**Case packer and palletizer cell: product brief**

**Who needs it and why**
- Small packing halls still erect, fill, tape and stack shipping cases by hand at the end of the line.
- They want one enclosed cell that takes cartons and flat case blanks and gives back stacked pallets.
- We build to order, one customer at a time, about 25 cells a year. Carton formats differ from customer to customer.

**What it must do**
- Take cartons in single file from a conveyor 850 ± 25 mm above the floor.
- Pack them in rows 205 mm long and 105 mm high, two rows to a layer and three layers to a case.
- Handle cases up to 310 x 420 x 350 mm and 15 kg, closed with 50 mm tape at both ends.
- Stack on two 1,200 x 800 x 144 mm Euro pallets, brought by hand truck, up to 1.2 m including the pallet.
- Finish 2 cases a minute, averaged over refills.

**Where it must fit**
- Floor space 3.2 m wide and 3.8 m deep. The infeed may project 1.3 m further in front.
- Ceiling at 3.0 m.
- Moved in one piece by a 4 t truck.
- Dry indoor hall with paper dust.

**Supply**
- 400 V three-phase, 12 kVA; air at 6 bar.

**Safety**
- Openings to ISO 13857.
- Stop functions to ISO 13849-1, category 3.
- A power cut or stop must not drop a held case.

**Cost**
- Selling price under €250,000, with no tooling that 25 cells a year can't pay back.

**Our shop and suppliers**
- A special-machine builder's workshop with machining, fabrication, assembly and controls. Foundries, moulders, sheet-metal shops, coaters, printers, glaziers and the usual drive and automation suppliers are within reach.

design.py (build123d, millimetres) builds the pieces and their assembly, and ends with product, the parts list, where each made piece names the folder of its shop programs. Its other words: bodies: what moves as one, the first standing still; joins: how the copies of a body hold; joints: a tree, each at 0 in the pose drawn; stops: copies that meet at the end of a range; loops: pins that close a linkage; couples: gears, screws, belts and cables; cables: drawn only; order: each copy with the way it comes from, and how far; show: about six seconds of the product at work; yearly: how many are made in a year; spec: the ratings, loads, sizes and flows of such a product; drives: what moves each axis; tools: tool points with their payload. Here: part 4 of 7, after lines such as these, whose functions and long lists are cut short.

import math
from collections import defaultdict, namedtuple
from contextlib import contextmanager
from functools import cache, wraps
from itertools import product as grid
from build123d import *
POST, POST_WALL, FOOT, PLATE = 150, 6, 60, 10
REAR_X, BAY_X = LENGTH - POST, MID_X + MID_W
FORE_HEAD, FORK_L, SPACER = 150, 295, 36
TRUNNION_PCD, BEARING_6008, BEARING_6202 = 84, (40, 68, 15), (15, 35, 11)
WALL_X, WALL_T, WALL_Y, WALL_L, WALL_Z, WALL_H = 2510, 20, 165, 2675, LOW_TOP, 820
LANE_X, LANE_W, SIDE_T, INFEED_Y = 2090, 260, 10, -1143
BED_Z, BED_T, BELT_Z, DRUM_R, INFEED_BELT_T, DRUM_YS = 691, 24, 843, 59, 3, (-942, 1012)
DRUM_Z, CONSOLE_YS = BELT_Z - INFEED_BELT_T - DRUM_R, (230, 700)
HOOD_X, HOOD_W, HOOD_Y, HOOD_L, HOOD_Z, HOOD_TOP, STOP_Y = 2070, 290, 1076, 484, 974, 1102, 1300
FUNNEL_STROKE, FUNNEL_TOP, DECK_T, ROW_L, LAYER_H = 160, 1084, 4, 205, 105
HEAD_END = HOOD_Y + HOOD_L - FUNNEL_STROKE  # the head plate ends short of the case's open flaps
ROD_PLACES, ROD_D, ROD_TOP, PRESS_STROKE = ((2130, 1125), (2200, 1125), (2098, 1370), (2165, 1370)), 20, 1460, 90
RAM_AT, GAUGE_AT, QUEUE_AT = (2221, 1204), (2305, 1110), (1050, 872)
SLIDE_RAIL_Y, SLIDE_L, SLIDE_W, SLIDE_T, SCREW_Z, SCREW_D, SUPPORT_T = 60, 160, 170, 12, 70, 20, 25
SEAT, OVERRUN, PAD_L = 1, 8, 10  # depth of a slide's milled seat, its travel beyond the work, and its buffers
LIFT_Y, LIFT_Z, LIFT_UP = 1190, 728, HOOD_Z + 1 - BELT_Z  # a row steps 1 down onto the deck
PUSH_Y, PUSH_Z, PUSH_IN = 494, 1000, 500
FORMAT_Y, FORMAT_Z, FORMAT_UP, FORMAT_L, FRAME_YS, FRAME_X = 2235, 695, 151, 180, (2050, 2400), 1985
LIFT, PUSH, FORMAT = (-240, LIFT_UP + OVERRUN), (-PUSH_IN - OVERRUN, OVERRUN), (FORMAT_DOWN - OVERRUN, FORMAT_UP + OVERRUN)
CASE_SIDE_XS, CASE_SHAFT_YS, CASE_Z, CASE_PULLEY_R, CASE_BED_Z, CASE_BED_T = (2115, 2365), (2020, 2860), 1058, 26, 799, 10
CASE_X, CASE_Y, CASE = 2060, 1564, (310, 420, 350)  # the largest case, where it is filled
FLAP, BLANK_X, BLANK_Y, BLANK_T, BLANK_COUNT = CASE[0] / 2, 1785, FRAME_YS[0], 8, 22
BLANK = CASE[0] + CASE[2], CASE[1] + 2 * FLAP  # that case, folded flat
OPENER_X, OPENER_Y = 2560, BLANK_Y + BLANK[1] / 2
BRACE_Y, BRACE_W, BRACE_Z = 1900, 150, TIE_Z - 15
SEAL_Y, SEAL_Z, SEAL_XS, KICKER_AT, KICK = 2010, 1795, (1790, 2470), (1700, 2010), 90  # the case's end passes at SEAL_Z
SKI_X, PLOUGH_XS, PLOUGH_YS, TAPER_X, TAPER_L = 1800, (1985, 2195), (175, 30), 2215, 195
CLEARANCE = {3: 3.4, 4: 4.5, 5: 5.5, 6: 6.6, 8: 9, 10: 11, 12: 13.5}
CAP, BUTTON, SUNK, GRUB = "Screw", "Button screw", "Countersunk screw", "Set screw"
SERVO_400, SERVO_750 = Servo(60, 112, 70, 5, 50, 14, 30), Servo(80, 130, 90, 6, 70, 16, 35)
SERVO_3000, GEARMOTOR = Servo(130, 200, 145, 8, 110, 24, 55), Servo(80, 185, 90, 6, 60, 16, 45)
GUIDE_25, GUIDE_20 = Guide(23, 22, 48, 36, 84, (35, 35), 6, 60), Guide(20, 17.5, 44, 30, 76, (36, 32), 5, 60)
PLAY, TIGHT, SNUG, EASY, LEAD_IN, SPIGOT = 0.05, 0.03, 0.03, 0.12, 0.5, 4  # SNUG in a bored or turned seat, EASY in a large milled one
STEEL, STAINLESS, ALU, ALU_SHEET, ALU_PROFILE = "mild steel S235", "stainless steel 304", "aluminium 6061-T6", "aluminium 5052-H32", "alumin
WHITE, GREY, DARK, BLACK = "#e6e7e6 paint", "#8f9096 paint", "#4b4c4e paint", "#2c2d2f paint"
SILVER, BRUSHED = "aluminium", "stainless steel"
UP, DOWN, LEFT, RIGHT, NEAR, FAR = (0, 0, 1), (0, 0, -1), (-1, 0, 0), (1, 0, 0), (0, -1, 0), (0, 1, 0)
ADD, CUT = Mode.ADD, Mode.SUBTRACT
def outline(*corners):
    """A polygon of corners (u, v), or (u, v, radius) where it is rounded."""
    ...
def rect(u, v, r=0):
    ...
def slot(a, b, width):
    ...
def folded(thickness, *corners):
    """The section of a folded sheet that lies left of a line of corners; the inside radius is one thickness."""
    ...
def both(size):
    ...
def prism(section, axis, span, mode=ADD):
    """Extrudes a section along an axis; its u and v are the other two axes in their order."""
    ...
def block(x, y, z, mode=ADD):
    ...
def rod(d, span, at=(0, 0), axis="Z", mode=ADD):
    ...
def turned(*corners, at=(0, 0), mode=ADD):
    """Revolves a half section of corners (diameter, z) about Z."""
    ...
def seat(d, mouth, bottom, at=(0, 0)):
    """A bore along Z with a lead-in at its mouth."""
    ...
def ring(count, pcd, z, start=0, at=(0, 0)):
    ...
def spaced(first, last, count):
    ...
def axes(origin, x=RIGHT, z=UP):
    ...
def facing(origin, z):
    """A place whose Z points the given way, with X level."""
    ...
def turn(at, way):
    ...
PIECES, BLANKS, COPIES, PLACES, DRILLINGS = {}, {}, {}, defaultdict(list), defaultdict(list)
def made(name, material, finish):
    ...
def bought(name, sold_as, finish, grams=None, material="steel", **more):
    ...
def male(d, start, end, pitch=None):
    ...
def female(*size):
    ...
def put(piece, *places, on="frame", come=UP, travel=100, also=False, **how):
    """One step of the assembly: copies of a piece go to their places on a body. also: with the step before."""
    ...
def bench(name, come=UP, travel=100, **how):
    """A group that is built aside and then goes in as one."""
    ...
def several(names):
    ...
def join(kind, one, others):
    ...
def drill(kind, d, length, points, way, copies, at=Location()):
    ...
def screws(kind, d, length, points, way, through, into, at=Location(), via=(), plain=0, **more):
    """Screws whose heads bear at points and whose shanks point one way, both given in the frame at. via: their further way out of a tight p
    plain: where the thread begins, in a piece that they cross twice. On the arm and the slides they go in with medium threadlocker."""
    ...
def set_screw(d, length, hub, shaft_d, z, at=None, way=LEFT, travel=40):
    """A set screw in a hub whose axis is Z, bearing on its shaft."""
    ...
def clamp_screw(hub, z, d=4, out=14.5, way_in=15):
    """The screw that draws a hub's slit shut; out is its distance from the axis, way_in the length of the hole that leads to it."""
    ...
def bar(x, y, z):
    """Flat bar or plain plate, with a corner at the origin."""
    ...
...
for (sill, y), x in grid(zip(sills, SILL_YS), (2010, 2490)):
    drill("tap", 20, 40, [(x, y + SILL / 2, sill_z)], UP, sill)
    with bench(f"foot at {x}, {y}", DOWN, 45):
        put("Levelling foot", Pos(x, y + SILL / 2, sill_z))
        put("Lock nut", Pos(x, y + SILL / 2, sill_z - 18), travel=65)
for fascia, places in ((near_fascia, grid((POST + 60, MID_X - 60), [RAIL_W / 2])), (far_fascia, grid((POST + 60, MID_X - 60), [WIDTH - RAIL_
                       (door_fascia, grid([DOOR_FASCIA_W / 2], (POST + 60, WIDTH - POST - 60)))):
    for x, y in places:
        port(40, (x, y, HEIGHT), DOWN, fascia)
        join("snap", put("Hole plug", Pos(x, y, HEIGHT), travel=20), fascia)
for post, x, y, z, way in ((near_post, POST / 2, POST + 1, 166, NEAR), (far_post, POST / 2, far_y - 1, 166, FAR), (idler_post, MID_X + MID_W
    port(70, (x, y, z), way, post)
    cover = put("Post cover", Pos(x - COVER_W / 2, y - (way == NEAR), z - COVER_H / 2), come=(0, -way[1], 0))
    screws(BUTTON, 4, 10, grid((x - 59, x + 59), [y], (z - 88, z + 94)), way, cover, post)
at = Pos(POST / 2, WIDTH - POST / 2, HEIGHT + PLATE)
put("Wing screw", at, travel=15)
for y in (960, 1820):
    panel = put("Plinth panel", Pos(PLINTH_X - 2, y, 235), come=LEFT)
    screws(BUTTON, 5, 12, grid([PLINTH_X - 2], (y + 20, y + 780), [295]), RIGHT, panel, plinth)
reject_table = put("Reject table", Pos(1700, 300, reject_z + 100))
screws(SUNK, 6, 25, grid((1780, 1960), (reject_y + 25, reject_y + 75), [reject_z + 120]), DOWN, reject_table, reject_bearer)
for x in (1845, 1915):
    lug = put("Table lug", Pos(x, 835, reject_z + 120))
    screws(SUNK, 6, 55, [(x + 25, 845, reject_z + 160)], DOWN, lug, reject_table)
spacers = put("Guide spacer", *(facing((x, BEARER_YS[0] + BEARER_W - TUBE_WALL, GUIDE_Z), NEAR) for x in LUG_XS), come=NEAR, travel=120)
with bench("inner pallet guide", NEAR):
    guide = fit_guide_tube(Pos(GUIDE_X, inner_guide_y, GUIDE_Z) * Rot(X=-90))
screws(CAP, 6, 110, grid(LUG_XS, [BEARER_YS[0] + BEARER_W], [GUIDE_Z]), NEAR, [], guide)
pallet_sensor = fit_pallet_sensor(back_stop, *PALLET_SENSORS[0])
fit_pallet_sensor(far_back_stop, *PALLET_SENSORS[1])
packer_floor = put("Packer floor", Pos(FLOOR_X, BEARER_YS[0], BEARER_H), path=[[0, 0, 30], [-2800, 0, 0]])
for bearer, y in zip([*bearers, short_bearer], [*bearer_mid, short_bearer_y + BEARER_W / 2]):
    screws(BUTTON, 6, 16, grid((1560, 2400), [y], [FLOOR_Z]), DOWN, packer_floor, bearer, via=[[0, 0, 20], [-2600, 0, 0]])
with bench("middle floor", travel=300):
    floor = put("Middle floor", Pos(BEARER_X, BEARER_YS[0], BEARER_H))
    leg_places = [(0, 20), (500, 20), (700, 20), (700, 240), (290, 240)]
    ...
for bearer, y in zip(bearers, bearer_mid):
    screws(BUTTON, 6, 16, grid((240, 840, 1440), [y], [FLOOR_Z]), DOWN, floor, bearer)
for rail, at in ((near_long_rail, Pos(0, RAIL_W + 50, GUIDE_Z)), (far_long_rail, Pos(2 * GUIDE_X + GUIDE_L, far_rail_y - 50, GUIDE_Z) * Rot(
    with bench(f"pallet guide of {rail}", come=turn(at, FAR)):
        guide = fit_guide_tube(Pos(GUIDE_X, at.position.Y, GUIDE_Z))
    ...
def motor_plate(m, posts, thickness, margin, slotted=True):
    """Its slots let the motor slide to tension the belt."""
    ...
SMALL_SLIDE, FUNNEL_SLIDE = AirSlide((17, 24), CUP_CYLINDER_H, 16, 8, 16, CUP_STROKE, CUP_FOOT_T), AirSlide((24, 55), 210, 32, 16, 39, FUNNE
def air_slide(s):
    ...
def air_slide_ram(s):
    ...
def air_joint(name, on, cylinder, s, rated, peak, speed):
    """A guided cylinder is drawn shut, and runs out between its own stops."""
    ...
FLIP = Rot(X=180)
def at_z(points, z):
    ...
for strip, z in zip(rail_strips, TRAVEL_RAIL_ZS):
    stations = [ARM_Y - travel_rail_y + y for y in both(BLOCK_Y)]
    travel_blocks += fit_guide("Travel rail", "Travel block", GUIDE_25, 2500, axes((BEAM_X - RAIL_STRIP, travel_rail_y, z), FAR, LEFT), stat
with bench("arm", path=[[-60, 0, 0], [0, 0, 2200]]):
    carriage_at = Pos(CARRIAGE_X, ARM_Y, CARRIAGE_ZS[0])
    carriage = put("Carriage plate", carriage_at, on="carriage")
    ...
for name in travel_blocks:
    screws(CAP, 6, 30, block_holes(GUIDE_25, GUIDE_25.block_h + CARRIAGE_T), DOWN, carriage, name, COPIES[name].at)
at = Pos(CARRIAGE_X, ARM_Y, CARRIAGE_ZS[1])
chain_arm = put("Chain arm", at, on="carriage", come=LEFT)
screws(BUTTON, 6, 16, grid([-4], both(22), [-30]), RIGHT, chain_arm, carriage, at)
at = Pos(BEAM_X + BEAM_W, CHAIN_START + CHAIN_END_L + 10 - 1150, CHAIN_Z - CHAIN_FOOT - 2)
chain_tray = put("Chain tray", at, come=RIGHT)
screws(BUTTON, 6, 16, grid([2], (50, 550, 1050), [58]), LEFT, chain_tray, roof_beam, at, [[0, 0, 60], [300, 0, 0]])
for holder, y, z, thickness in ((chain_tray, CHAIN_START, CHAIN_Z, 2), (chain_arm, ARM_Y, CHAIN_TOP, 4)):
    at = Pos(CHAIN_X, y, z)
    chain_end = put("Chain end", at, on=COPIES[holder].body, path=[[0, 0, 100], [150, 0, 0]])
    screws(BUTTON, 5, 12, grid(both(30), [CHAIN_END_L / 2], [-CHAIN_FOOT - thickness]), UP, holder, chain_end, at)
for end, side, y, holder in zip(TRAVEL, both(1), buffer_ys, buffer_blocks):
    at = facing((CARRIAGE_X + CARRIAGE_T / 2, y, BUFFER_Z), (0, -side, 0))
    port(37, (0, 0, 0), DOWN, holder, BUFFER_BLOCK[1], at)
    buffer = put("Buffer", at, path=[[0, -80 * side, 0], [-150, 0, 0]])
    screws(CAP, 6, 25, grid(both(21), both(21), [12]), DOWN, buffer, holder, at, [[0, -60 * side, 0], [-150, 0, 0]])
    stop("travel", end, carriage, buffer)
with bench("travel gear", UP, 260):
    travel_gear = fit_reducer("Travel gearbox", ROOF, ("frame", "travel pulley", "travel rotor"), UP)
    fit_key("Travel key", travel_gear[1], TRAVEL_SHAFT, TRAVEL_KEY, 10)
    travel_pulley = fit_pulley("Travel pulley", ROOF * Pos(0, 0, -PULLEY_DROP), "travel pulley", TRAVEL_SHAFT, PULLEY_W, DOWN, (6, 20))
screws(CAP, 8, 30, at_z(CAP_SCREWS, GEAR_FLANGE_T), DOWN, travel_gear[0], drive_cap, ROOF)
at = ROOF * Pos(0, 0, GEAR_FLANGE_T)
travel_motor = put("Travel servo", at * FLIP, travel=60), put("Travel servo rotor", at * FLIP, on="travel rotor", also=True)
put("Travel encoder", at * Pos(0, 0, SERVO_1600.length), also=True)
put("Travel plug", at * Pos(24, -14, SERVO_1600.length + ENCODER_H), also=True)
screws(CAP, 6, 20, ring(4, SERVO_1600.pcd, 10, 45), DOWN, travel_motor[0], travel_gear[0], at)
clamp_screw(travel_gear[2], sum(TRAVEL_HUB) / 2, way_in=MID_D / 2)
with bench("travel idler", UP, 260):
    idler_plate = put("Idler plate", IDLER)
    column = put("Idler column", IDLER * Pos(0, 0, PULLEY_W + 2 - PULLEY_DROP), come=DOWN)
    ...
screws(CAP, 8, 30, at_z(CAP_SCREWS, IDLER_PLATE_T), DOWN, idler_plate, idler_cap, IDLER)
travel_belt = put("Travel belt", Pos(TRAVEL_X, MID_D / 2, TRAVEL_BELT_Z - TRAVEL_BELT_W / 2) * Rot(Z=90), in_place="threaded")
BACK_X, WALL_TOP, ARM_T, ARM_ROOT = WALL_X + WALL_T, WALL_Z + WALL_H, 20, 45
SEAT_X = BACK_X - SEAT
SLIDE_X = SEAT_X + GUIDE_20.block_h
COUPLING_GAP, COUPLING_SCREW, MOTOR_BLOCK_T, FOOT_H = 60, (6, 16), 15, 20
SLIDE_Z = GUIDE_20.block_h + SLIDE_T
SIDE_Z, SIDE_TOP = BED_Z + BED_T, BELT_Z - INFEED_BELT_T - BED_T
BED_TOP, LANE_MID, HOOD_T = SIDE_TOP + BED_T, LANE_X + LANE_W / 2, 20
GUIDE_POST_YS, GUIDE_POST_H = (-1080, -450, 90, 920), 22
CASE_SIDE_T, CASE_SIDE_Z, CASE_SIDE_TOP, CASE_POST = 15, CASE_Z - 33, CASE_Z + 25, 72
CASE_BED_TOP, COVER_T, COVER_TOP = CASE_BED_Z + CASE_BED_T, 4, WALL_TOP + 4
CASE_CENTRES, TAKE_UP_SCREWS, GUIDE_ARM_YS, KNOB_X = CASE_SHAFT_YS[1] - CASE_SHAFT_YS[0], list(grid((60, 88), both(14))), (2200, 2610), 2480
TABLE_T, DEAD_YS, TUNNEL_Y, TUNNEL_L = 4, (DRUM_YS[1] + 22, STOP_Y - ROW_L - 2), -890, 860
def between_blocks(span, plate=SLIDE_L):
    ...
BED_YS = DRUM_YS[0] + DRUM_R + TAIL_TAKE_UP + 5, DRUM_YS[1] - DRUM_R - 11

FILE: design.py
@made("Near guide rail", ALU, SILVER)
def make_near_guide_rail():
    return bar(15, DEAD_YS[1] - 3 - INFEED_Y, 15)


@made("Infeed tunnel", STAINLESS, "#77787a paint")
def make_infeed_tunnel():
    with BuildPart() as p:
        prism(folded(2, (2, 0), (2, 250), (-290, 250)), "Y", (0, TUNNEL_L))
    return p.part


@made("Tunnel lip", ALU, WHITE)
def make_tunnel_lip():
    return bar(25, TUNNEL_L, 35)


@made("Tunnel strip", ALU, SILVER)
def make_tunnel_strip():
    return bar(25, TUNNEL_L, 8)


@bought("Carton sensor", "photoelectric sensor 24 V 20 mA with background suppression, PNP, 88 x 24 x 30", "#8f9096 plastic", 70, "plastic")
def make_carton_sensor():
    with BuildPart() as p:
        prism(outline((0, 0), (0, -30, 10), (88, -30, 10), (88, 0)), "X", (0, 24))
    return p.part


@bought("Tunnel pane", "clear polycarbonate 5 mm, cut and drilled", "clear", 1160, "PC")
def make_tunnel_pane():
    return bar(5, TUNNEL_L, 227)


@bought("Bow handle", "bow handle, 120 between its M6 brass inserts", "black plastic", 60, "PA6")
def make_bow_handle():
    with BuildPart() as p:
        with BuildSketch(Plane.YZ):
            with Locations((0, -52)):
                Circle(88)
                Circle(76, mode=CUT)
            with Locations(*grid(both(60), [9])):
                Rectangle(18, 18)
            split(bisect_by=Plane.XZ, keep=Keep.BOTTOM)
        extrude(amount=10, both=True)
    return p.part


@made("Stop bracket", ALU, "#b4b6b6 paint")
def make_stop_bracket():
    return bar(25, 840, 20)


@bought("Stop box", "emergency stop enclosure 75 x 65 x 54, black with yellow lid", "black plastic", 140, "plastic")
def make_stop_box():
    with BuildPart() as p:
        prism(rect(both(32), both(38), 5), "Z", (0, 40))
        prism(rect(both(29), both(35), 2), "Z", (3, 40), CUT)
        rod(20, (-32, -31), (0, 20), "X", CUT)  # knock-outs
        rod(20, (-38, -37), (0, 20), "Y", CUT)
    return p.part


@bought("Stop box lid", "emergency stop enclosure 75 x 65 x 54, black with yellow lid", "yellow plastic", 40, "plastic")
def make_stop_box_lid():
    with BuildPart() as p:
        prism(rect(both(32), both(38), 5), "Z", (0, 14))
        prism(rect(both(29), both(35), 2), "Z", (0, 8), CUT)
    return p.part


@bought("Photo eye", "photoelectric sensor 24 V 30 mA on a ball-joint post, M8 stud", "black plastic", 110, "plastic", threads=male(8, -12, 0))
def make_photo_eye():
    with BuildPart() as p:
        rod(8, (-12, 0))
        rod(22, (0, 30))
        rod(10, (0, 64), (0, 20), "Y")
        block(both(36), (60, 82), (8, 32))
    return p.part


@made("Valve cover", STAINLESS, "#77787a paint")
def make_valve_cover():
    with BuildPart() as p:
        prism(folded(2, (0, 475), (0, 445), (-140, 445), (-140, 0), (0, 0), (0, -30)), "Z", (0, 250))
    return p.part


@bought("Valve terminal", "valve terminal 24 V 8 W, four 5/2 valves and a vacuum ejector, fieldbus", "#3b4f7a plastic", 1300, "aluminium")
def make_valve_terminal():
    with BuildPart() as p:
        block((-10, 0), (0, 180), (0, 80))
        for y in spaced(25, 135, 6):
            block((-70, -10), (y, y + 20), (0, 80))
    return p.part


@bought("Air unit", "filter regulator G1/2, 6 bar, with lockable hand valve, a branch, and behind that a two-channel dump valve 24 V", DARK, 1100, "aluminium")
def make_air_unit():
    with BuildPart() as p:
        block((-8, 0), (-20, 70), (170, 240))
        block((-125, -8), (0, 50), (0, 240))
    return p.part


# ---------------------------------------------------------------- stacking head
BUSH_L, BUSH_IN, PRESS_Z, PRESS_T, YOKE_T = 160, 18, HOOD_TOP - 12, 8, 15
RAM_L, RAM_THREAD, RAM_OUT, GAUGE_L = 160, 22, 28 + PRESS_STROKE, 168  # ISO 6432, bore 25
HEAD_TOP, FUNNEL_X, FUNNEL_ARM = HOOD_TOP + HOOD_T, 2440, (130, 20, 60)
PRESS_RAM_NAME = "round air cylinder ISO 6432, bore 25, stroke 90, 6 bar, with a pilot check valve in each port"
FUNNEL_SLIDE_NAME = "guided air cylinder, bore 32, stroke 160, 6 bar, with two guide rods and end switches"
GAUGE_NAME = "linear position transducer 24 V, stroke 100, M8 at both ends"


@made("Head plate", ALU, "white paint")
def make_head_plate():
    with BuildPart() as p:
        block((0, WALL_X - HOOD_X), (-30, HEAD_END - HOOD_Y), (0, HOOD_T))
        for x, y in ROD_PLACES:
            seat(32, HOOD_T, 0, (x - HOOD_X, y - HOOD_Y))
    return p.part


@made("Head side", ALU, "#77787a paint")
def make_head_side():
    """A wall of the funnel; its low end goes into the case's flaps."""
    step, low, high = HEAD_END - HOOD_Y, FUNNEL_TOP - HOOD_Z, HOOD_TOP - 1 - HOOD_Z
    with BuildPart() as p:
        prism(outline((0, 0), (HOOD_L, 0), (HOOD_L, low), (step, low), (step, high), (0, high)), "X", (0, 10))
    return p.part


@made("Head deck", STAINLESS, BRUSHED)
def make_head_deck():
    return bar(HOOD_W, HOOD_Y + HOOD_L - STOP_Y - 5, DECK_T)


@made("Funnel lid", ALU_SHEET, "white paint")
def make_funnel_lid():
    return bar(HOOD_W, FUNNEL_STROKE - 2, DECK_T)


@made("Funnel arm", ALU, SILVER)
def make_funnel_arm():
    return bar(*FUNNEL_ARM)


@bought("Funnel cylinder", FUNNEL_SLIDE_NAME, SILVER, 2300, "aluminium")
def make_funnel_cylinder():
    return air_slide(FUNNEL_SLIDE)


@bought("Funnel cylinder ram", FUNNEL_SLIDE_NAME, "steel", 1400)
def make_funnel_cylinder_ram():
    return air_slide_ram(FUNNEL_SLIDE)


@made("Row stop", STAINLESS, "#77787a paint")
def make_row_stop():
    with BuildPart() as p:
        prism(folded(4, (-380, 0), (0, 0), (0, 70)), "Z", (0, 116))
    return p.part


@made("Rod bush", "acetal (POM)", "white plastic")
def make_rod_bush():
    with BuildPart() as p:
        turned((ROD_D + 0.2, 0), (31, 0), (32.06, 1), (32.06, BUSH_IN), (50, BUSH_IN), (50, 50), (40, 62), (40, BUSH_L - 1), (38, BUSH_L), (ROD_D + 0.2, BUSH_L))
    return p.part


@made("Press rod", STAINLESS, BRUSHED)
def make_press_rod():
    return sleeve(ROD_D, 0, ROD_TOP - PRESS_Z - PRESS_T, 1)


@made("Press plate", ALU, SILVER)
def make_press_plate():
    return bar(HOOD_W - 28, HEAD_END - HOOD_Y - 14, PRESS_T)

@made("Press yoke", ALU, "white paint")
def make_press_yoke():
    """Two prongs to the far rods, a lug for the cylinder near the press's centre of mass, and an ear for the transducer."""
    (x0, near), (x1, _), (x2, far), (x3, _) = ROD_PLACES
    front, back, end, lug = near - 32, near + 18, far + 18, [v + 24 for v in RAM_AT]
    with BuildPart() as p:
        prism(Pos(-x0, -near) * outline((x0 - 16, front, 4), (GAUGE_AT[0] + 18, front, 4), (GAUGE_AT[0] + 18, back, 4), (lug[0], back, 8), (*lug, 10), (x1 + 2, lug[1], 8),
                                        (x3 + 14, end, 4), (x3 - 19, end, 4), (x1 - 19, back, 8), (x0 + 14, back, 8), (x2 + 14, end, 4), (x2 - 19, end, 4), (x0 - 16, near, 20)), "Z", (0, YOKE_T))
    return p.part


@bought("Press cylinder", PRESS_RAM_NAME, "white paint", 300, "aluminium", threads=male(22, RAM_L, RAM_L + RAM_THREAD))
def make_press_cylinder():
    """Its M22 x 1.5 tail is screwed into the yoke. The check valves keep the press where it is when the air is dumped."""
    with BuildPart() as p:
        rod(22, (-RAM_THREAD, RAM_L + RAM_THREAD))
        rod(28, (0, RAM_L))
        for z in (12, RAM_L - 22):
            rod(16, (0, 36), (0, z), "Y")
        rod(10 + 2 * PLAY, (-RAM_THREAD, 20), mode=CUT)
        rod(25, (20, 32 + PRESS_STROKE), mode=CUT)
    return p.part


@bought("Press cylinder ram", PRESS_RAM_NAME, "steel", 130, threads=male(10, -RAM_OUT - RAM_THREAD, -RAM_OUT, 1.25))
def make_press_cylinder_ram():
    with BuildPart() as p:
        rod(10, (-RAM_OUT - RAM_THREAD, 20))
        rod(25 - 2 * PLAY, (20, 32))
    return p.part


@bought("Rod coupler", "self-aligning rod coupler with M10 x 1.25 socket and M10 stud", "zinc steel", 180, threads=male(10, -16, 0) + female(10, 54, 34, 1.25))
def make_rod_coupler():
    with BuildPart() as p:
        turned((0, -16), (10, -16), (10, 0), (30, 0), (30, 30), (19, 32), (19, 54), (10, 54), (10, 34), (0, 34))
    return p.part


@bought("Press gauge", GAUGE_NAME, "white paint", 160, "aluminium")
def make_press_gauge():
    """It tells the controller that the press is up before the pusher may run."""
    with BuildPart() as p:
        rod(24, (0, GAUGE_L))
        rod(8 + 2 * PLAY, (0, 30 + PRESS_STROKE), mode=CUT)
    return p.part


@bought("Press gauge rod", GAUGE_NAME, "steel", 80, threads=male(8, -14, 0))
def make_press_gauge_rod():
    with BuildPart() as p:
        rod(8, (-14, ROD_TOP - GAUGE_L - HEAD_TOP + 20))
        rod(18, (0, 8))
    return p.part


@bought("Code reader", "camera code reader 24 V 5 W with ring light", "black plastic", 350, "aluminium")
def make_code_reader():
    with BuildPart() as p:
        prism(outline((-45, 0), (45, 0), (65, 28, 4), (65, 40, 4), (-65, 40, 4), (-65, 28, 4)), "Y", both(22))
    return p.part


@bought("Reader light", "camera code reader 24 V 5 W with ring light", "#1f7a2a plastic", 40, "plastic")
def make_reader_light():
    with BuildPart() as p:
        prism(slot((-18, 0), (18, 0), 42), "Z", (0, 14))
    return p.part


# ---------------------------------------------------------------- case bed and blank magazine, on the format slide
@made("Format frame", STEEL, "#f0eeee paint")
def make_format_frame():
    reach, low, high = SLIDE_X - FRAME_X, -ARM_ROOT, ARM_ROOT
    bed, top, pads = CASE_BED_Z - FORMAT_Z, CASE_SIDE_Z - FORMAT_Z, []
    for x in (345, 125):
        pads += [(x, high, 5), (x, bed), (x - 40, bed), (x - 40, high, 5)]
    with BuildPart() as p:
        prism(outline((0, low, 4), (reach, low), (reach, high), *pads, (50, high, 8), (50, top - 40, 8), (400, top - 40, 4), (400, top), (0, top, 4)), "Y", (0, ARM_T))
    return p.part


@made("Lane bed", ALU, "#9a9c9c paint")
def make_lane_bed():
    return bar(455, 1115, CASE_BED_T)


@made("Case stop", ALU, SILVER)
def make_case_stop():
    return bar(200, 20, 40)  # takes the pusher's thrust


@made("Lane guide", ALU_SHEET, "#77787a paint")
def make_lane_guide():
    return bar(6, 860, 75)


@made("Case fence", STAINLESS, "#9a9c9c paint")
def make_case_fence():
    with BuildPart() as p:
        prism(folded(2, (0, 65), (0, 0), (35, 0)), "Y", (0, 395))
    return p.part


@made("Roll peg", "acetal (POM)", "white plastic")
def make_roll_peg():
    """Keeps a spare roll of tape."""
    with BuildPart() as p:
        turned((0, 0), (87, 0), (89, 1), (89, 42), (76.06, 42), (76.06, 90), (72, 94), (0, 94))
    return p.part


@bought("Tape roll", "case tape 50 mm on a 76 mm core", "#7a4a22 plastic", 600, "plastic")
def make_tape_roll():
    return sleeve(150, 76, 50)


def belt_side(start, end, radii):
    """A plate along X with a seat for a 6202 bearing at the origin."""
    low, high = CASE_SIDE_Z - CASE_Z, CASE_SIDE_TOP - CASE_Z
    with BuildPart() as p:
        prism(outline((start, low, radii[0]), (end, low, radii[1]), (end, high, radii[1]), (start, high, radii[0])), "Z", (0, CASE_SIDE_T))
        rod(BEARING_6202[1] - 5, (0, CASE_SIDE_T), mode=CUT)
        seat(BEARING_6202[1] - TIGHT, CASE_SIDE_T, CASE_SIDE_T - BEARING_6202[2])
    return p.part


@made("Near belt side", ALU, "white paint")
def make_near_belt_side():
    return belt_side(25 - CASE_CENTRES, 75, (3, 16))


@made("Far belt side", ALU, "white paint")
def make_far_belt_side():
    return belt_side(-30, CASE_CENTRES - 25, (16, 3))


@made("Take-up block", ALU, "white paint")
def make_take_up_block():
    """Carries the idler shaft. Its slots slacken the belts to change them, and tension them."""
    with BuildPart() as p:
        prism(rect((-30, 102), both(25), 12), "Z", (0, CASE_SIDE_T))
        rod(BEARING_6202[1] - 5, (0, CASE_SIDE_T), mode=CUT)
        seat(BEARING_6202[1] - TIGHT, CASE_SIDE_T, CASE_SIDE_T - BEARING_6202[2])
        for x, y in TAKE_UP_SCREWS:
            prism(slot((x - 6, y), (x + 6, y), 7), "Z", (0, CASE_SIDE_T), CUT)
    return p.part


@made("Belt idler shaft", "hardened shaft steel", "steel")
def make_belt_idler_shaft():
    return sleeve(BEARING_6202[0], 0, CASE_SIDE_XS[1] - CASE_SIDE_XS[0] + 3 * CASE_SIDE_T, 1)


@made("Belt drive shaft", "hardened shaft steel", "steel")
def make_belt_drive_shaft():
    return sleeve(BEARING_6202[0], 0, CASE_SIDE_XS[1] - CASE_SIDE_XS[0] + CASE_SIDE_T + 34, 1)


@bought("Case pulley", "timing pulley T5 33 teeth, bore 15", "white paint", 190, "aluminium")
def make_case_pulley():
    with BuildPart() as p:
        add(pulley(CASE_PULLEY_R, BEARING_6202[0], 36))
        rod(21, (-6, 0))
        rod(BEARING_6202[0], (-6, 0), mode=CUT)
    return p.part


@bought("Case belt", "timing belt 32 T5 1845 with green grip backing", "#1f7a2a plastic", 170, "rubber")
def make_case_belt():
    return belt((CASE_PULLEY_R,) * 2, CASE_CENTRES, 32)


@made("Gearmotor post", ALU, SILVER)
def make_gearmotor_post():
    return sleeve(20, CLEARANCE[8], CASE_POST)


@made("Gearmotor plate", ALU, SILVER)
def make_gearmotor_plate():
    return motor_plate(GEARMOTOR, [(60, 32)], 10, 12, slotted=False)


@made("Belt side cover", ALU, "#8a8c8c paint")
def make_belt_side_cover():
    with BuildPart() as p:  # it ends under the blanks
        prism(outline((0, 0), (360, 0), (360, 25), (300, 25, 4), (300, 56, 4), (45, 56, 4), (45, 25, 4), (0, 25)), "X", (0, 6))
    return p.part


@made("Outrigger", ALU, "#8a8c8c paint")
def make_outrigger():
    return bar(CASE_SIDE_XS[0] - CASE_SIDE_T - 2 - BLANK_X + 45, ARM_T, 60)


@made("Blank stop", ALU, DARK)
def make_blank_stop():
    return bar(300, 6, 175)


@made("Near blank guide", ALU_SHEET, DARK)
def make_near_blank_guide():
    with BuildPart() as p:
        prism(folded(2, (-42, 0), (0, 0), (0, 125)), "Y", (0, BLANK[1]))
    return p.part


@made("Blank guide", ALU_SHEET, BLACK)
def make_blank_guide():
    """Its slots set it to the blank's width; the star knob clamps it."""
    slide = KNOB_X - BLANK_X - BLANK[0] - 2
    with BuildPart() as p:
        prism(folded(2, (0, 42), (0, 0), (56, 0)), "Y", (-55, BLANK[1]))
        for y in GUIDE_ARM_YS:
            prism(slot((slide - 12, y - BLANK_Y), (slide + 12, y - BLANK_Y), CLEARANCE[8]), "Z", (0, 2), CUT)
    return p.part


@made("Guide arm", ALU, "#8a8c8c paint")
def make_guide_arm():
    return bar(WALL_X - 7 - CASE_SIDE_XS[1] - CASE_SIDE_T, 40, 20)


@bought("Star knob", "star knob 50 on a tall hub, M8 stud", "#55575a plastic", 90, "plastic", threads=male(8, -14, 0))
def make_star_knob():
    with BuildPart() as p:
        turned((0, -14), (8, -14), (8, 0), (14, 0), (18, 70), (50, 76), (50, 88), (30, 96), (0, 96))
        for x, y, _ in ring(6, 56, 0):
            rod(14, (60, 96), (x, y), mode=CUT)
    return p.part


@bought("Packer box", "terminal box 220 x 120 x 100 with glands and hybrid motor sockets", "#c4c6c6 paint", 1900)
def make_packer_box():
    return junction_box(220, 120, 100)


@bought("Bus box", "safety fieldbus I/O box 24 V with two-channel inputs and outputs, PL e, 130 x 90 x 50", "white paint", 600)
def make_bus_box():
    return junction_box(130, 90, 50)


# ---------------------------------------------------------------- opener and sealer
PLOUGH_RUN, SEAL_H = Vector(PLOUGH_XS[1] - PLOUGH_XS[0], PLOUGH_YS[0] - PLOUGH_YS[1]), BRACE_Z - PLATE - SEAL_Z
KICKER_NAME, KICKER_T, SPINDLE_AT = "rotary air cylinder (vane actuator), 90 degrees, 2.5 N m at 6 bar, with flange output", 42, (345, 85)


@made("Opener bar", ALU, SILVER)
def make_opener_bar():
    """Its cups hold a blank's lower wall while the arm swings the upper one up and over it."""
    return bar(80, 340, 12)


@made("Sealer plate", ALU, DARK)
def make_sealer_plate():
    return bar(SEAL_XS[1] - SEAL_XS[0], 2 * PLOUGH_YS[0] + 70, PLATE)


@made("Flap ski", ALU, DARK)
def make_flap_ski():
    """Its nose folds the leading flap back, and its tail keeps both end flaps down until the side flaps cover them."""
    with BuildPart() as p:
        prism(outline((0, SEAL_H), (0, SEAL_H - 12, 5), (130, 2, 60), (350, 2, 3), (350, 12, 3), (165, 16, 25), (165, SEAL_H)), "Y", both(PLATE / 2))
    return p.part


@made("Flap plough", STAINLESS, DARK)
def make_flap_plough():
    """Its edge falls and runs inward, and so lays a side flap down."""
    length = round(PLOUGH_RUN.length)
    with BuildPart() as p:
        prism(folded(2, (35, 0), (0, 0), (0, 8 - SEAL_H)), "X", (0, length))
        prism(outline((0, -25), (0, -SEAL_H), (length - 20, -SEAL_H), (length - 20, 8 - SEAL_H)), "Y", (-1, 3), CUT)
    return p.part


@made("Flap kicker", ALU, DARK)
def make_flap_kicker():
    """Parked over the flaps, it swings down behind the trailing one and folds it forward under the ski."""
    blade = SEAL_Z + FLAP + 6 - KICKER_AT[1]
    with BuildPart() as p:
        prism(outline((24, 24, 20), (-24, 24, 20), (-24, blade + 16, 10), (-206, blade + 16, 7), (-206, blade, 7), (24, blade, 20)), "Y", (0, 8))
    return p.part


def kicker_section(gap=0):
    return [(0, 10 - gap), (40 + 2 * gap, 10 - gap), (40 + 2 * gap, 14 - gap), (46 + 2 * gap, 14 - gap), (46 + 2 * gap, 20 + gap), (40 + 2 * gap, 20 + gap), (40 + 2 * gap, KICKER_T), (0, KICKER_T)]


@bought("Kicker drive", KICKER_NAME, DARK, 420, "aluminium")
def make_kicker_drive():
    with BuildPart() as p:
        prism(rect(both(32), both(32), 5), "Z", (0, KICKER_T - 6))
        turned(*kicker_section(PLAY), mode=CUT)
    return p.part


@bought("Kicker drive output", KICKER_NAME, "steel", 200)
def make_kicker_drive_output():
    with BuildPart() as p:
        turned(*kicker_section())
    return p.part


@bought("Tape head", "case taping head for 50 mm tape, with sprung rollers, knife and roll spindle", DARK, 4200)
def make_tape_head():
    with BuildPart() as p:
        block((0, TAPER_L), both(45), (SEAL_H - 16, SEAL_H))
        for y in (-32, 27):
            prism(outline((0, 8, 16), (TAPER_L, 8, 16), (TAPER_L, SEAL_H), (0, SEAL_H)), "Y", (y, y + 5))
        for x in (22, TAPER_L - 22):
            rod(40, both(27), (x, 21), "Y")
        block((85, 110), both(27), (12, 60))
        prism(slot((TAPER_L - 30, SPINDLE_AT[1]), SPINDLE_AT, 50), "Y", (-32, -27))
        rod(76, (-27, 28), SPINDLE_AT, "Y")
    return p.part


def stud_in(piece, at, into, d=8, length=14):
    """A bought part whose stud is screwed into a tapped hole."""
    drill("tap", d, length, [(0, 0, 0)], DOWN, into, at)
    return put(piece, at, on=COPIES[into].body, come=turn(at, UP), travel=length + 6)


def fit_coupling(piece, at, shaft, come):
    name = put(piece, at, on=COPIES[shaft].body, come=come, travel=32)
    clamp_screw(name, 9, *COUPLING_SCREW)
    join("clamp", name, shaft)
    return name


def couple_motor(clutch, motor):
    clamp_screw(clutch, 47, *COUPLING_SCREW)
    join("clamp", clutch, motor[1])


def fit_slide(name, at, span, plate_piece, fit_arms, plate_length=SLIDE_L, stations=both(40), nut_piece="Lift nut"):
    """A screw slide behind the wall. X runs along it toward the motor, Z out of the wall."""
    body, spindle, start, length = name.lower(), f"{name.lower()} screw", span[0] - plate_length / 2 - PAD_L, between_blocks(span, plate_length)
    blocks = []
    for y in both(SLIDE_RAIL_Y):
        blocks += several(fit_guide(f"{name} rail", "Slide block", GUIDE_20, length, at * Pos(start, y), [x - start for x in stations], ("frame", body), wall, 20))
    plate = put(plate_piece, at * Pos(0, 0, GUIDE_20.block_h), on=body, come=RIGHT)
    for each in blocks:
        screws(CAP, 5, 20, block_holes(GUIDE_20, SLIDE_Z), DOWN, plate, each, COPIES[each].at)
    for arm, y in fit_arms():
        screws(CAP, 8, 30, grid(both(32), [y], [SLIDE_Z]), DOWN, plate, arm, at)

    def on_axis(x, way=1):
        return at * axes((x, 0, SCREW_Z), (0, way, 0), (way, 0, 0))

    with bench(spindle, RIGHT, 150):
        screw = put(f"{name} screw", on_axis(start), on=spindle)
        nut = put(nut_piece, on_axis(-SUPPORT_T / 2), on=body, also=True)
        holder = put("Nut block", on_axis(-SUPPORT_T / 2), on=body, come=turn(at, LEFT), travel=60 - start)
        screws(CAP, 5, 20, ring(4, 45, SUPPORT_T + 10, 45), DOWN, nut, holder, on_axis(-SUPPORT_T / 2))
        supports, pads = [], []
        for place in (on_axis(start, -1), on_axis(start + length)):
            with bench(f"{spindle} bearing {len(supports) + 1}", turn(place, UP), 70):
                supports.append(put("Bearing block", place))
                join("press", fit_bearing("Bearing 6202", place, supports[-1], spindle, turn(place, DOWN)), screw)
                pads.append(stud_in("Slide buffer", place * Pos(0, SLIDE_Z - SLIDE_T / 2 - SCREW_Z) * FLIP, supports[-1], 5, 8))
        clutch = fit_coupling("Coupling", on_axis(start + length + SUPPORT_T + 2), screw, turn(at, RIGHT))
        face = start + length + SUPPORT_T + COUPLING_GAP
        mount = put("Motor block", on_axis(face), come=turn(at, RIGHT))
        motor = fit_servo("Servo 750", SERVO_750, on_axis(face + MOTOR_BLOCK_T, -1), "frame", spindle, mount, 20)
    screws(CAP, 6, 30, grid([0], both(35), [SLIDE_Z + FOOT_H]), DOWN, holder, plate, at)
    for support, x in zip(supports, (start - SUPPORT_T / 2, start + length + SUPPORT_T / 2)):
        screws(CAP, 8, 30, grid([x], both(38), [FOOT_H]), DOWN, support, wall, at)
    screws(CAP, 6, 30, grid([face + MOTOR_BLOCK_T / 2], both(55), [FOOT_H]), DOWN, mount, wall, at)
    couple_motor(clutch, motor)
    way = turn(at, RIGHT)
    joint(body, "slide", "frame", at.position, way, span)
    joint(spindle, "hinge", "frame", on_axis(0).position, way)
    for end, pad in zip(span, pads):
        stop(body, end, plate, pad)
    return motor, (screw, nut)


# Infeed: built on the bench, set on two consoles and coupled to its gearmotor behind the wall.
consoles = put("Console", *(Pos(LANE_X, y, BED_Z) for y in CONSOLE_YS), come=LEFT)
for console, y in zip(consoles, CONSOLE_YS):
    screws(CAP, 10, 40, grid([BACK_X], [y + ARM_T / 2], (BED_Z - 100, BED_Z - 25)), LEFT, wall, console)
side_xs = LANE_X + SIDE_T / 2, LANE_X + LANE_W - SIDE_T / 2
with bench("infeed", path=[[0, 0, 20], [0, -2400, 0]]):
    bottom = put("Infeed bottom", Pos(LANE_X + LANE_W, INFEED_Y, SIDE_Z) * Rot(Y=180))
    far_side = put("Infeed far side", Pos(LANE_X + LANE_W - SIDE_T, INFEED_Y, SIDE_Z))
    bottom_ys = (-1090, -600, -100, 420, 880)
    screws(CAP, 5, 35, grid([side_xs[1]], bottom_ys, [BED_Z]), UP, bottom, far_side)
    HEAD, TAIL = (facing((LANE_X, y, DRUM_Z), RIGHT) for y in DRUM_YS[::-1])
    with bench("drum", LEFT, 140):
        drum_shaft = put("Drum shaft", HEAD * Pos(0, 0, -40), on="infeed")
        drum_halves = [put("Drum half", HEAD * Pos(0, 0, z), on="infeed", come=way, travel=260) for z, way in ((25, LEFT), (160, RIGHT))]
        join("press", drum_shaft, drum_halves)  # shrunk on hot
    tail_shaft = put("Tail roller shaft", TAIL * Pos(0, 0, SIDE_T), travel=200)
    tail_roller = put("Tail roller", TAIL * Pos(0, 0, SIDE_T), on="tail roller", also=True)
    screws(CAP, 10, 30, [(0, 0, LANE_W)], DOWN, far_side, tail_shaft, TAIL)
    near_side = put("Infeed near side", Pos(LANE_X, INFEED_Y, SIDE_Z), come=LEFT)
    screws(CAP, 5, 35, grid([side_xs[0]], bottom_ys, [BED_Z]), UP, bottom, near_side)
    screws(CAP, 10, 30, [(0, 0, 0)], UP, near_side, tail_shaft, TAIL)
    for at, side in ((HEAD * FLIP, near_side), (HEAD * Pos(0, 0, LANE_W), far_side)):
        housing = put("Flange bearing", at, come=turn(at, UP), travel=130)
        insert = put("Flange bearing insert", at, on="infeed", also=True)
        screws(CAP, 8, 20, grid(both(45), [0], [11]), DOWN, housing, side, at)
        set_screw(5, 6, insert, 20, 28.5, way=NEAR if side == far_side else FAR)
    end_block = put("Infeed end block", Pos(LANE_X + SIDE_T, INFEED_Y + 25, SIDE_Z))
    screws(BUTTON, 6, 16, grid([LANE_X], [INFEED_Y + 32.5], (741, 797)), RIGHT, near_side, end_block)
    drill("drill", 9, SIDE_T, grid([LANE_X], (-1043, -996), (742, 778)), RIGHT, near_side)  # for a further conveyor's brackets
    drill("drill", 9, SIDE_T, [(LANE_X, y, z) for y, z in ((80, 752), (80, 789), (-197, 740), (-464, 786), (-630, 741))], RIGHT, near_side)
    slider_bed = put("Slider bed", Pos(LANE_X, BED_YS[0], SIDE_TOP))
    nose = put("Infeed nose", Pos(LANE_X, INFEED_Y, SIDE_TOP))
    for side, x in zip((near_side, far_side), side_xs):
        screws(CAP, 5, 35, grid([x], (-820, -250, 320, 880), [BED_TOP]), DOWN, slider_bed, side)
        screws(CAP, 5, 35, [(x, -1045, BED_TOP)], DOWN, nose, side)
    infeed_belt = put("Infeed belt", TAIL * Pos(0, 0, 20), in_place="wound")
    drum_coupling = fit_coupling("Drum coupling", HEAD * Pos(0, 0, 352), drum_shaft, RIGHT)
    dead_plate = put("Dead plate", Pos(LANE_X, 0, BELT_Z))
    for side, x, way in ((near_side, LANE_X - 2, RIGHT), (far_side, LANE_X + LANE_W + 2, LEFT)):
        screws(BUTTON, 4, 10, [(x, DEAD_YS[0] + 7, BELT_Z - 17), (x, DEAD_YS[0] + 19, BELT_Z - 27)], way, dead_plate, side)
    for piece, x, start, high in (("Near guide rail", LANE_X + 10, INFEED_Y, 15), ("Far guide rail", LANE_X + LANE_W - 10, INFEED_Y - 15, 25)):
        posts = put("Guide post", *(Pos(x, y, BED_TOP) for y in GUIDE_POST_YS))
        rail = put(piece, Pos(x - 7.5, start, BED_TOP + GUIDE_POST_H))
        screws(SUNK, 6, 55, grid([x], GUIDE_POST_YS, [BED_TOP + GUIDE_POST_H + high]), DOWN, [rail, *posts], [nose, slider_bed])
for console, y in zip(consoles, CONSOLE_YS):
    screws(CAP, 6, 60, grid((LANE_X + 13, LANE_X + LANE_W - 13), [y + ARM_T / 2], [BED_Z - 40]), UP, console, bottom)
infeed_motor = fit_servo("Gearmotor", GEARMOTOR, facing((BACK_X, DRUM_YS[1], DRUM_Z), LEFT), "frame", "infeed", wall, 25)
couple_motor(drum_coupling, infeed_motor)
joint("infeed", "hinge", "frame", HEAD.position, LEFT)
joint("tail roller", "hinge", "frame", TAIL.position, LEFT)
couple("tail roller", "infeed", (tail_roller, drum_halves[0]), belt=infeed_belt)
drive("infeed", infeed_motor, 20, 60, 500)

valve_terminal = put("Valve terminal", Pos(LANE_X, 400, 725), come=LEFT)
screws(CAP, 5, 20, grid([LANE_X - 10], (412, 568), [765]), RIGHT, valve_terminal, near_side)
air_unit = put("Air unit", Pos(LANE_X, 660, 562), come=LEFT)
screws(CAP, 5, 20, grid([LANE_X - 8], (649, 721), [765]), RIGHT, air_unit, near_side)
valve_cover = put("Valve cover", Pos(LANE_X - 2, 300, 655), come=LEFT, travel=160)
screws(BUTTON, 5, 12, grid([LANE_X - 2], (283, 762), (735, 795)), RIGHT, valve_cover, near_side)


def fit_lift_arm():
    arm = put("Lift arm", Pos(SLIDE_X, LIFT_Y, LIFT_Z), on="lift", come=LEFT)
    table = put("Lift table", Pos(LANE_X + 10, 0, BELT_Z), on="lift")
    screws(SUNK, 5, 20, grid((LANE_X + 50, LANE_X + 210), [LIFT_Y], [BELT_Z]), DOWN, table, arm)
    return [(arm, 0)]


def fit_pusher_arm():
    arm = put("Pusher arm", Pos(SLIDE_X, PUSH_Y, PUSH_Z), on="pusher", come=LEFT)
    plate = put("Pusher plate", Pos(HOOD_X + 13, HOOD_Y - 10, HOOD_Z + 3), on="pusher", come=FAR)
    screws(SUNK, 6, 25, grid((LANE_MID - 17, LANE_MID + 17), [HOOD_Y], [PUSH_Z]), NEAR, plate, arm)
    return [(arm, 0)]

def fit_format_frames():
    with bench("case bed", path=[[-60, 0, 0], [0, 0, 600], [60, 0, 0], [0, 2000, 0]]):
        frames = put("Format frame", *(Pos(FRAME_X, y, FORMAT_Z) for y in FRAME_YS), on="format")
        bed = put("Lane bed", Pos(FRAME_X + 55, STOP_Y + 12, CASE_BED_Z), on="format", come=RIGHT, travel=350)
        for frame, y in zip(frames, FRAME_YS):
            screws(SUNK, 6, 25, grid((FRAME_X + 105, FRAME_X + 325), [y + ARM_T / 2], [CASE_BED_TOP]), DOWN, bed, frame)
        fence = put("Lane guide", Pos(FRAME_X - 6, 1455, CASE_BED_TOP - 4), on="format", come=LEFT)
        screws(SUNK, 6, 25, grid([FRAME_X - 6], [FRAME_YS[0] + ARM_T / 2], (CASE_BED_TOP + 11, CASE_BED_TOP + 56)), RIGHT, fence, frames[0])
        at = Pos(CASE_X + CASE[0] + 4, 1610, CASE_BED_TOP)
        screws(BUTTON, 5, 12, grid([22], (50, 345), [2]), DOWN, put("Case fence", at, on="format", travel=80), bed, at)
        at = Pos(CASE_X + 55, CASE_Y + CASE[1], CASE_BED_TOP)
        screws(CAP, 6, 20, grid((30, 170), [10], [-CASE_BED_T]), UP, bed, put("Case stop", at, on="format", travel=80), at)
        at = Pos(2403, 2110, CASE_BED_TOP)
        peg = put("Roll peg", at, on="format", travel=60)
        screws(CAP, 8, 30, [(0, 0, -CASE_BED_T)], UP, bed, peg, at)
        join("press", put("Tape roll", at * Pos(0, 0, 42), on="format", travel=60), peg)
        with bench("case belts"):
            shafts = [facing((CASE_SIDE_XS[0], y, CASE_Z), RIGHT) for y in CASE_SHAFT_YS]
            bodies, width, sunk = ("belt idler", "case belts"), CASE_SIDE_XS[1] - CASE_SIDE_XS[0], CASE_SIDE_T - BEARING_6202[2]

            def fit_holder(piece, at, body):
                """A side or take-up block goes on with its bearing pressed in; at is its outer face."""
                with bench(f"{piece} at {at.position.X:.0f}".lower(), turn(at, DOWN), 40):
                    name = put(piece, at, on="format")
                    return name, fit_bearing("Bearing 6202", at * Pos(0, 0, sunk), name, body, turn(at, UP))

            def fit_take_up(at, side):
                name, inner = fit_holder("Take-up block", at, bodies[0])
                screws(CAP, 6, 25, at_z(TAKE_UP_SCREWS, 0), UP, name, side, at)
                return inner

            near_belt_side, drive_ring = fit_holder("Near belt side", shafts[1], bodies[1])
            rings = fit_take_up(shafts[0] * Pos(0, 0, -CASE_SIDE_T), near_belt_side), drive_ring
            spindles, wheels = [], []
            for at, body, piece, start, inner in zip(shafts, bodies, ("Belt idler shaft", "Belt drive shaft"), (-CASE_SIDE_T, -34), rings):
                spindles.append(put(piece, at * Pos(0, 0, start), on=body, come=RIGHT, travel=60))
                join("press", inner, spindles[-1])
                for place in (at * Pos(0, 0, CASE_SIDE_T + 6), at * Pos(0, 0, width - 6) * FLIP):
                    wheels.append(put("Case pulley", place, on=body, come=RIGHT, travel=width + CASE_SIDE_T))
                    for way in (NEAR, LEFT):
                        set_screw(6, 10, wheels[-1], BEARING_6202[0], 18, way=way)
            belts = put("Case belt", *(shafts[0] * Pos(0, 0, z) for z in (CASE_SIDE_T + 8, width - 40)), on="format", in_place="wound")
            far_belt_side, inner = fit_holder("Far belt side", axes((CASE_SIDE_XS[1] + CASE_SIDE_T, CASE_SHAFT_YS[1], CASE_Z), NEAR, LEFT), bodies[1])
            join("press", inner, spindles[1])
            join("press", fit_take_up(shafts[0] * Pos(0, 0, width + 2 * CASE_SIDE_T) * FLIP, far_belt_side), spindles[0])
            sides = near_belt_side, far_belt_side
        for (frame, y), (side, x) in grid(zip(frames, FRAME_YS), zip(sides, CASE_SIDE_XS)):
            screws(SUNK, 6, 70, [(x + CASE_SIDE_T / 2, y + ARM_T / 2, CASE_SIDE_TOP)], DOWN, side, frame)
        back = shafts[1] * FLIP
        clutch = fit_coupling("Coupling", back * Pos(0, 0, 6), spindles[1], LEFT)
        posts = put("Gearmotor post", *(back * Pos(x) for x in both(60)), on="format", come=LEFT)
        plate = put("Gearmotor plate", back * Pos(0, 0, CASE_POST), on="format", come=LEFT)
        screws(CAP, 8, 90, grid(both(60), [0], [CASE_POST + 10]), DOWN, [plate, *posts], sides[0], back)
        motor = fit_servo("Gearmotor", GEARMOTOR, back * Pos(0, 0, CASE_POST + 10) * FLIP, "format", "case belts", plate, 20)
        couple_motor(clutch, motor)
        side_cover = put("Belt side cover", Pos(CASE_SIDE_XS[0] - 6, 2240, CASE_SIDE_Z + 2), on="format", come=LEFT)
        screws(BUTTON, 6, 16, grid([CASE_SIDE_XS[0] - 6], (2260, 2580), [CASE_SIDE_Z + 14]), RIGHT, side_cover, sides[0])
        guide_arms = put("Guide arm", *(Pos(CASE_SIDE_XS[1] + CASE_SIDE_T, y - 20, CASE_SIDE_TOP - 20) for y in GUIDE_ARM_YS), on="format", come=RIGHT)
        for arm, y in zip(guide_arms, GUIDE_ARM_YS):
            screws(CAP, 6, 30, grid([CASE_SIDE_XS[1]], (y - 10, y + 10), [CASE_SIDE_TOP - 10]), RIGHT, sides[1], arm)
        blank_guide = put("Blank guide", Pos(BLANK_X + BLANK[0] + 2, BLANK_Y, CASE_SIDE_TOP), on="format")
        screws(CAP, 8, 20, [(KNOB_X, GUIDE_ARM_YS[0], CASE_SIDE_TOP + 2)], DOWN, blank_guide, guide_arms[0])
        stud_in("Star knob", Pos(KNOB_X, GUIDE_ARM_YS[1], CASE_SIDE_TOP + 2), guide_arms[1])
    # The magazine takes 22 blanks, 660 x 730 folded flat. They are laid on its far end, and the belts run them against the stop.
    outriggers, top = put("Outrigger", *(Pos(BLANK_X - 45, y, CASE_SIDE_Z) for y in FRAME_YS), on="format"), CASE_SIDE_Z + 60
    near_guide = put("Near blank guide", Pos(BLANK_X, BLANK_Y, top), on="format")
    for outrigger, frame, y in zip(outriggers, frames, FRAME_YS):
        screws(SUNK, 6, 70, grid((FRAME_X + 20, FRAME_X + 95), [y + ARM_T / 2], [top]), DOWN, outrigger, frame)
        screws(BUTTON, 6, 16, [(BLANK_X - 26, y + ARM_T / 2, top + 2)], DOWN, near_guide, outrigger)
        drill("tap", 6, 12, grid(spaced(BLANK_X + 24, BLANK_X + 174, 4), [y + ARM_T / 2], [top]), DOWN, outrigger)  # for narrower blanks
    blank_stop = put("Blank stop", Pos(BLANK_X + 5, BLANK_Y - 6, CASE_SIDE_Z + 10), on="format", come=NEAR)
    screws(BUTTON, 6, 16, grid((BLANK_X + 50, BLANK_X + 260), [BLANK_Y - 6], [CASE_SIDE_Z + 28]), FAR, blank_stop, outriggers[0])
    for body, at in zip(bodies, shafts):
        joint(body, "hinge", "format", at.position, RIGHT)
    couple("belt idler", "case belts", (wheels[0], wheels[2]), belt=belts[0])
    drive("case belts", motor, 20, 30, 1100)
    return [(frame, FORMAT_Y - y - ARM_T / 2) for frame, y in zip(frames, FRAME_YS)]


lift_motor, lift_gear = fit_slide("Lift", axes((SEAT_X, LIFT_Y, LIFT_Z), UP, RIGHT), LIFT, "Slide plate", fit_lift_arm)
push_motor, push_gear = fit_slide("Pusher", axes((SEAT_X, PUSH_Y, PUSH_Z), NEAR, RIGHT), PUSH, "Slide plate", fit_pusher_arm)
format_motor, format_gear = fit_slide("Format", axes((SEAT_X, FORMAT_Y, FORMAT_Z), UP, RIGHT), FORMAT, "Format plate", fit_format_frames, FORMAT_L, both(50), "Format nut")
couple("lift screw", "lift", lift_gear, ratio=-360 / 20, unit=True)
couple("pusher screw", "pusher", push_gear, ratio=-360 / 20, unit=True)
couple("format screw", "format", format_gear, ratio=-360 / 10, unit=True)
drive("lift", lift_motor, 670, 1800, 1000, True)  # 2.4 N m x 0.9 on a lead of 20; its inverter holds it to 300 N
drive("pusher", push_motor, 670, 1800, 1000, True)  # its inverter holds the push to 300 N
drive("format", format_motor, 1350, 1800, 400, True)


def fit_carton_sensor(at, into):
    screws(CAP, 4, 35, grid([12], (15, 73), [-27]), UP, put("Carton sensor", at, come=turn(at, DOWN), travel=40), into, at)


# One sensor sees the row arrive at its stop and one the queue; the clamp then holds the next carton, and the lift may rise.
at = Pos(WALL_X, STOP_Y, BELT_Z + 7)
screws(BUTTON, 6, 16, grid([-4], [48], (20, 96)), RIGHT, put("Row stop", at, come=LEFT, travel=30), wall, at)
CARTON_SENSORS = (STOP_Y - 14, 894), (940, 905)
for (y, z), along in zip(CARTON_SENSORS, (FAR, UP)):
    fit_carton_sensor(axes((WALL_X, y, z), along, RIGHT) * Pos(-12, -44), wall)
at = axes((WALL_X - SMALL_SLIDE.length, *QUEUE_AT), UP, RIGHT)  # the gripper's type of cylinder; its foot presses the carton against the near guide rail
queue_cylinder = put("Cup cylinder", at, travel=60), put("Cup cylinder ram", at, on="queue clamp", also=True)
screws(CAP, 4, 35, [(side * 12, side * 8, SMALL_SLIDE.length + WALL_T) for side in both(1)], DOWN, wall, queue_cylinder[0], at)
air_joint("queue clamp", "frame", queue_cylinder, SMALL_SLIDE, 90, 120, 200)

# Stacking head: the lift brings a row up into it, the press squares it, and the pusher slides it through the funnel into the case.
with bench("stacking head", path=[[0, 0, 260], [0, -1700, 0]]):
    head_plate = put("Head plate", Pos(HOOD_X, HOOD_Y, HOOD_TOP))
    bushes = put("Rod bush", *(Pos(x, y, HEAD_TOP - BUSH_IN) for x, y in ROD_PLACES), travel=30)
    join("press", head_plate, bushes)
    screws(CAP, 4, 35, [(x, y + 21, HOOD_TOP) for x, y in ROD_PLACES], UP, head_plate, bushes)
    with bench("press", DOWN, 400):
        press_plate = put("Press plate", Pos(HOOD_X + 14, HOOD_Y + 10, PRESS_Z), on="press")
        rods = put("Press rod", *(Pos(x, y, PRESS_Z + PRESS_T) for x, y in ROD_PLACES), on="press")
        screws(SUNK, 8, 25, at_z(ROD_PLACES, PRESS_Z), UP, press_plate, rods)
    stud_in("Rod coupler", Pos(*RAM_AT, HEAD_TOP), head_plate, 10, 16)
    at = Pos(*RAM_AT, ROD_TOP - RAM_L)
    press_cylinder = put("Press cylinder ram", at, travel=25), put("Press cylinder", at, on="press", also=True)
    stud_in("Press gauge rod", Pos(*GAUGE_AT, HEAD_TOP), head_plate)
    gauge = put("Press gauge", Pos(*GAUGE_AT, ROD_TOP - GAUGE_L), on="press", also=True)
    yoke = put("Press yoke", Pos(*ROD_PLACES[0], ROD_TOP), on="press")
    drill("tap", 22, YOKE_T, [(*RAM_AT, ROD_TOP + YOKE_T)], DOWN, yoke)
    screws(SUNK, 8, 25, at_z([*ROD_PLACES, GAUGE_AT], ROD_TOP + YOKE_T), DOWN, yoke, [*rods, gauge])
    with bench("funnel", DOWN, 150):
        head_xs, at = (HOOD_X + 5, HOOD_X + HOOD_W - 5), axes((FUNNEL_X, HEAD_END - FUNNEL_SLIDE.length, HOOD_TOP - FUNNEL_SLIDE.half[0]), UP, FAR)
        funnel_cylinder = put("Funnel cylinder", at), put("Funnel cylinder ram", at, on="funnel", also=True)
        arm_y, arm_z = HEAD_END - FUNNEL_SLIDE.length - FUNNEL_SLIDE.foot - FUNNEL_ARM[1], HOOD_TOP - 4 - FUNNEL_ARM[2]
        funnel_arm = put("Funnel arm", Pos(HOOD_X + HOOD_W, arm_y, arm_z), on="funnel", come=NEAR)
        screws(CAP, 8, 30, grid([0], both(20), [-FUNNEL_SLIDE.foot - FUNNEL_ARM[1]]), UP, funnel_arm, funnel_cylinder[1], at)
        head_sides = [put("Head side", Pos(head_xs[1] - 5, HOOD_Y, HOOD_Z), on="funnel", come=LEFT)]
        screws(SUNK, 6, 25, grid([head_xs[1] - 5], [arm_y + FUNNEL_ARM[1] / 2], (arm_z + 10, arm_z + 50)), RIGHT, head_sides[0], funnel_arm)
        head_deck = put("Head deck", Pos(HOOD_X, STOP_Y + 5, HOOD_Z - DECK_T), on="funnel", come=DOWN)
        head_sides.append(put("Head side", Pos(HOOD_X, HOOD_Y, HOOD_Z), on="funnel"))
        screws(SUNK, 4, 16, grid(head_xs, (1320, 1430, 1540), [HOOD_Z - DECK_T]), UP, head_deck, head_sides)
        lid = put("Funnel lid", Pos(HOOD_X, HEAD_END + 2, FUNNEL_TOP), on="funnel")
        screws(SUNK, 4, 16, grid(head_xs, (1420, 1540), [FUNNEL_TOP + DECK_T]), DOWN, lid, head_sides)
    screws(CAP, 6, 30, grid([FUNNEL_SLIDE.half[0] + HOOD_T], both(23.5), (25, 185)), LEFT, head_plate, funnel_cylinder[0], at)
    at = Pos(2135, HOOD_Y - 6, HEAD_TOP)
    reader = put("Code reader", at)
    put("Reader light", at * Pos(0, 0, 40), also=True)
    screws(CAP, 5, 35, grid(both(30), [-12], [-HOOD_T]), UP, head_plate, reader, at)
screws(CAP, 8, 45, grid([BACK_X], (1075, 1290, 1380), [HOOD_TOP + HOOD_T / 2]), LEFT, wall, head_plate)
joint("press", "slide", "frame", (*RAM_AT, ROD_TOP), UP, (-PRESS_STROKE, 0))
drive("press", press_cylinder, 220, 290, 300)
for end in (-PRESS_STROKE, 0):
    stop("press", end, *press_cylinder)
air_joint("funnel", "frame", funnel_cylinder, FUNNEL_SLIDE, 360, 480, 500)

end_covers = []
for y, face, way in ((WALL_Y - 2, WALL_Y - 2, FAR), (WALL_Y + WALL_L, WALL_Y + WALL_L + 2, NEAR)):
    end_covers.append(put("Wall end cover", Pos(WALL_X + 2, y, WALL_Z + 6), come=RIGHT, travel=300))
    screws(BUTTON, 5, 12, grid([WALL_X + 12], [face], (430, 780, 1130)), way, end_covers[-1], wall)
at = Pos(REAR_X, WALL_Y - 2, 388)
screws(BUTTON, 5, 12, grid([-2], [-35], (40, 390, 740)), RIGHT, put("Wall end strip", at, come=LEFT, travel=30), near_rear_post, at)
top_cover = put("Wall top cover", Pos(WALL_X, WALL_Y, WALL_TOP), come=UP)
screws(BUTTON, 5, 12, grid([WALL_X + 10], (220, 900, 1500, 2100, 2780), [COVER_TOP]), DOWN, top_cover, wall)
packer_box = put("Packer box", Pos(WALL_X + 150, 370, COVER_TOP) * Rot(Z=90))
screws(BUTTON, 4, 10, grid([WALL_X + 90], (360, 600), [COVER_TOP + 3]), DOWN, packer_box, top_cover)
bus_box = put("Bus box", Pos(WALL_X + 120, 1625, COVER_TOP) * Rot(Z=90))
screws(BUTTON, 4, 10, grid([WALL_X + 75], (1615, 1765), [COVER_TOP + 3]), DOWN, bus_box, top_cover)

# Opener, on the wall beside the magazine.
OPENER = Pos(OPENER_X, OPENER_Y, COVER_TOP + SPACER + 12)
post_places = list(grid([WALL_X + WALL_T / 2 - OPENER_X], both(60)))
opener_posts = put("Motor post", *(OPENER * Pos(x, y, -SPACER - 12) for x, y in post_places))
opener_bar = put("Opener bar", OPENER * Pos(WALL_X - OPENER_X, -170, -12))
screws(CAP, 6, 60, at_z(post_places, 0), DOWN, [opener_bar, *opener_posts, top_cover], wall, OPENER)
OPENER_CUPS = (-120, 0, 120)
for y in OPENER_CUPS:
    stud_in("Suction cup", OPENER * Pos(0, y) * Rot(Z=90), opener_bar, 10, 12)

# Sealer, under the roof brace. The arm carries a case through it toward the rear, end up, past kicker, ski, ploughs and tape head.
SEALER = Pos(0, SEAL_Y, SEAL_Z)
with bench("sealer", DOWN):
    sealer_plate = put("Sealer plate", SEALER * Pos(SEAL_XS[0], -PLOUGH_YS[0] - 35, SEAL_H))
    at = SEALER * Pos(SKI_X)
    screws(SUNK, 5, 20, grid((30, 140), [0], [SEAL_H + PLATE]), DOWN, sealer_plate, put("Flap ski", at, come=DOWN), at)
    for side in both(1):
        at = SEALER * Pos(PLOUGH_XS[0], side * PLOUGH_YS[0], SEAL_H) * Rot(Z=-side * math.degrees(math.atan2(PLOUGH_RUN.Y, PLOUGH_RUN.X)))
        screws(BUTTON, 4, 10, grid((25, 120, 200), [22], [-2]), UP, put("Flap plough", at, come=DOWN), sealer_plate, at)
    at = SEALER * Pos(TAPER_X)
    tape_head = put("Tape head", at, come=DOWN)
    screws(SUNK, 6, 25, grid((25, TAPER_L - 25), both(15), [SEAL_H + PLATE]), DOWN, sealer_plate, tape_head, at)
    join("press", put("Tape roll", at * facing((SPINDLE_AT[0], -25, SPINDLE_AT[1]), FAR), come=FAR, travel=60), tape_head)  # onto a sprung friction hub
screws(CAP, 8, 20, grid((SEAL_XS[0] + 30, SEAL_XS[1] - 25), (BRACE_Y + 25, BRACE_Y + BRACE_W - 18), [BRACE_Z - PLATE]), UP, sealer_plate, roof_brace)
at = facing((KICKER_AT[0], BRACE_Y + BRACE_W, KICKER_AT[1]), FAR)
beside_beam = [[0, 300, 0], [300, 0, 0]]
kicker_drive = put("Kicker drive", at, path=beside_beam), put("Kicker drive output", at, on="kicker", also=True)
screws(CAP, 5, 45, grid(both(24), both(24), [KICKER_T - 6]), DOWN, kicker_drive[0], roof_brace, at, beside_beam)
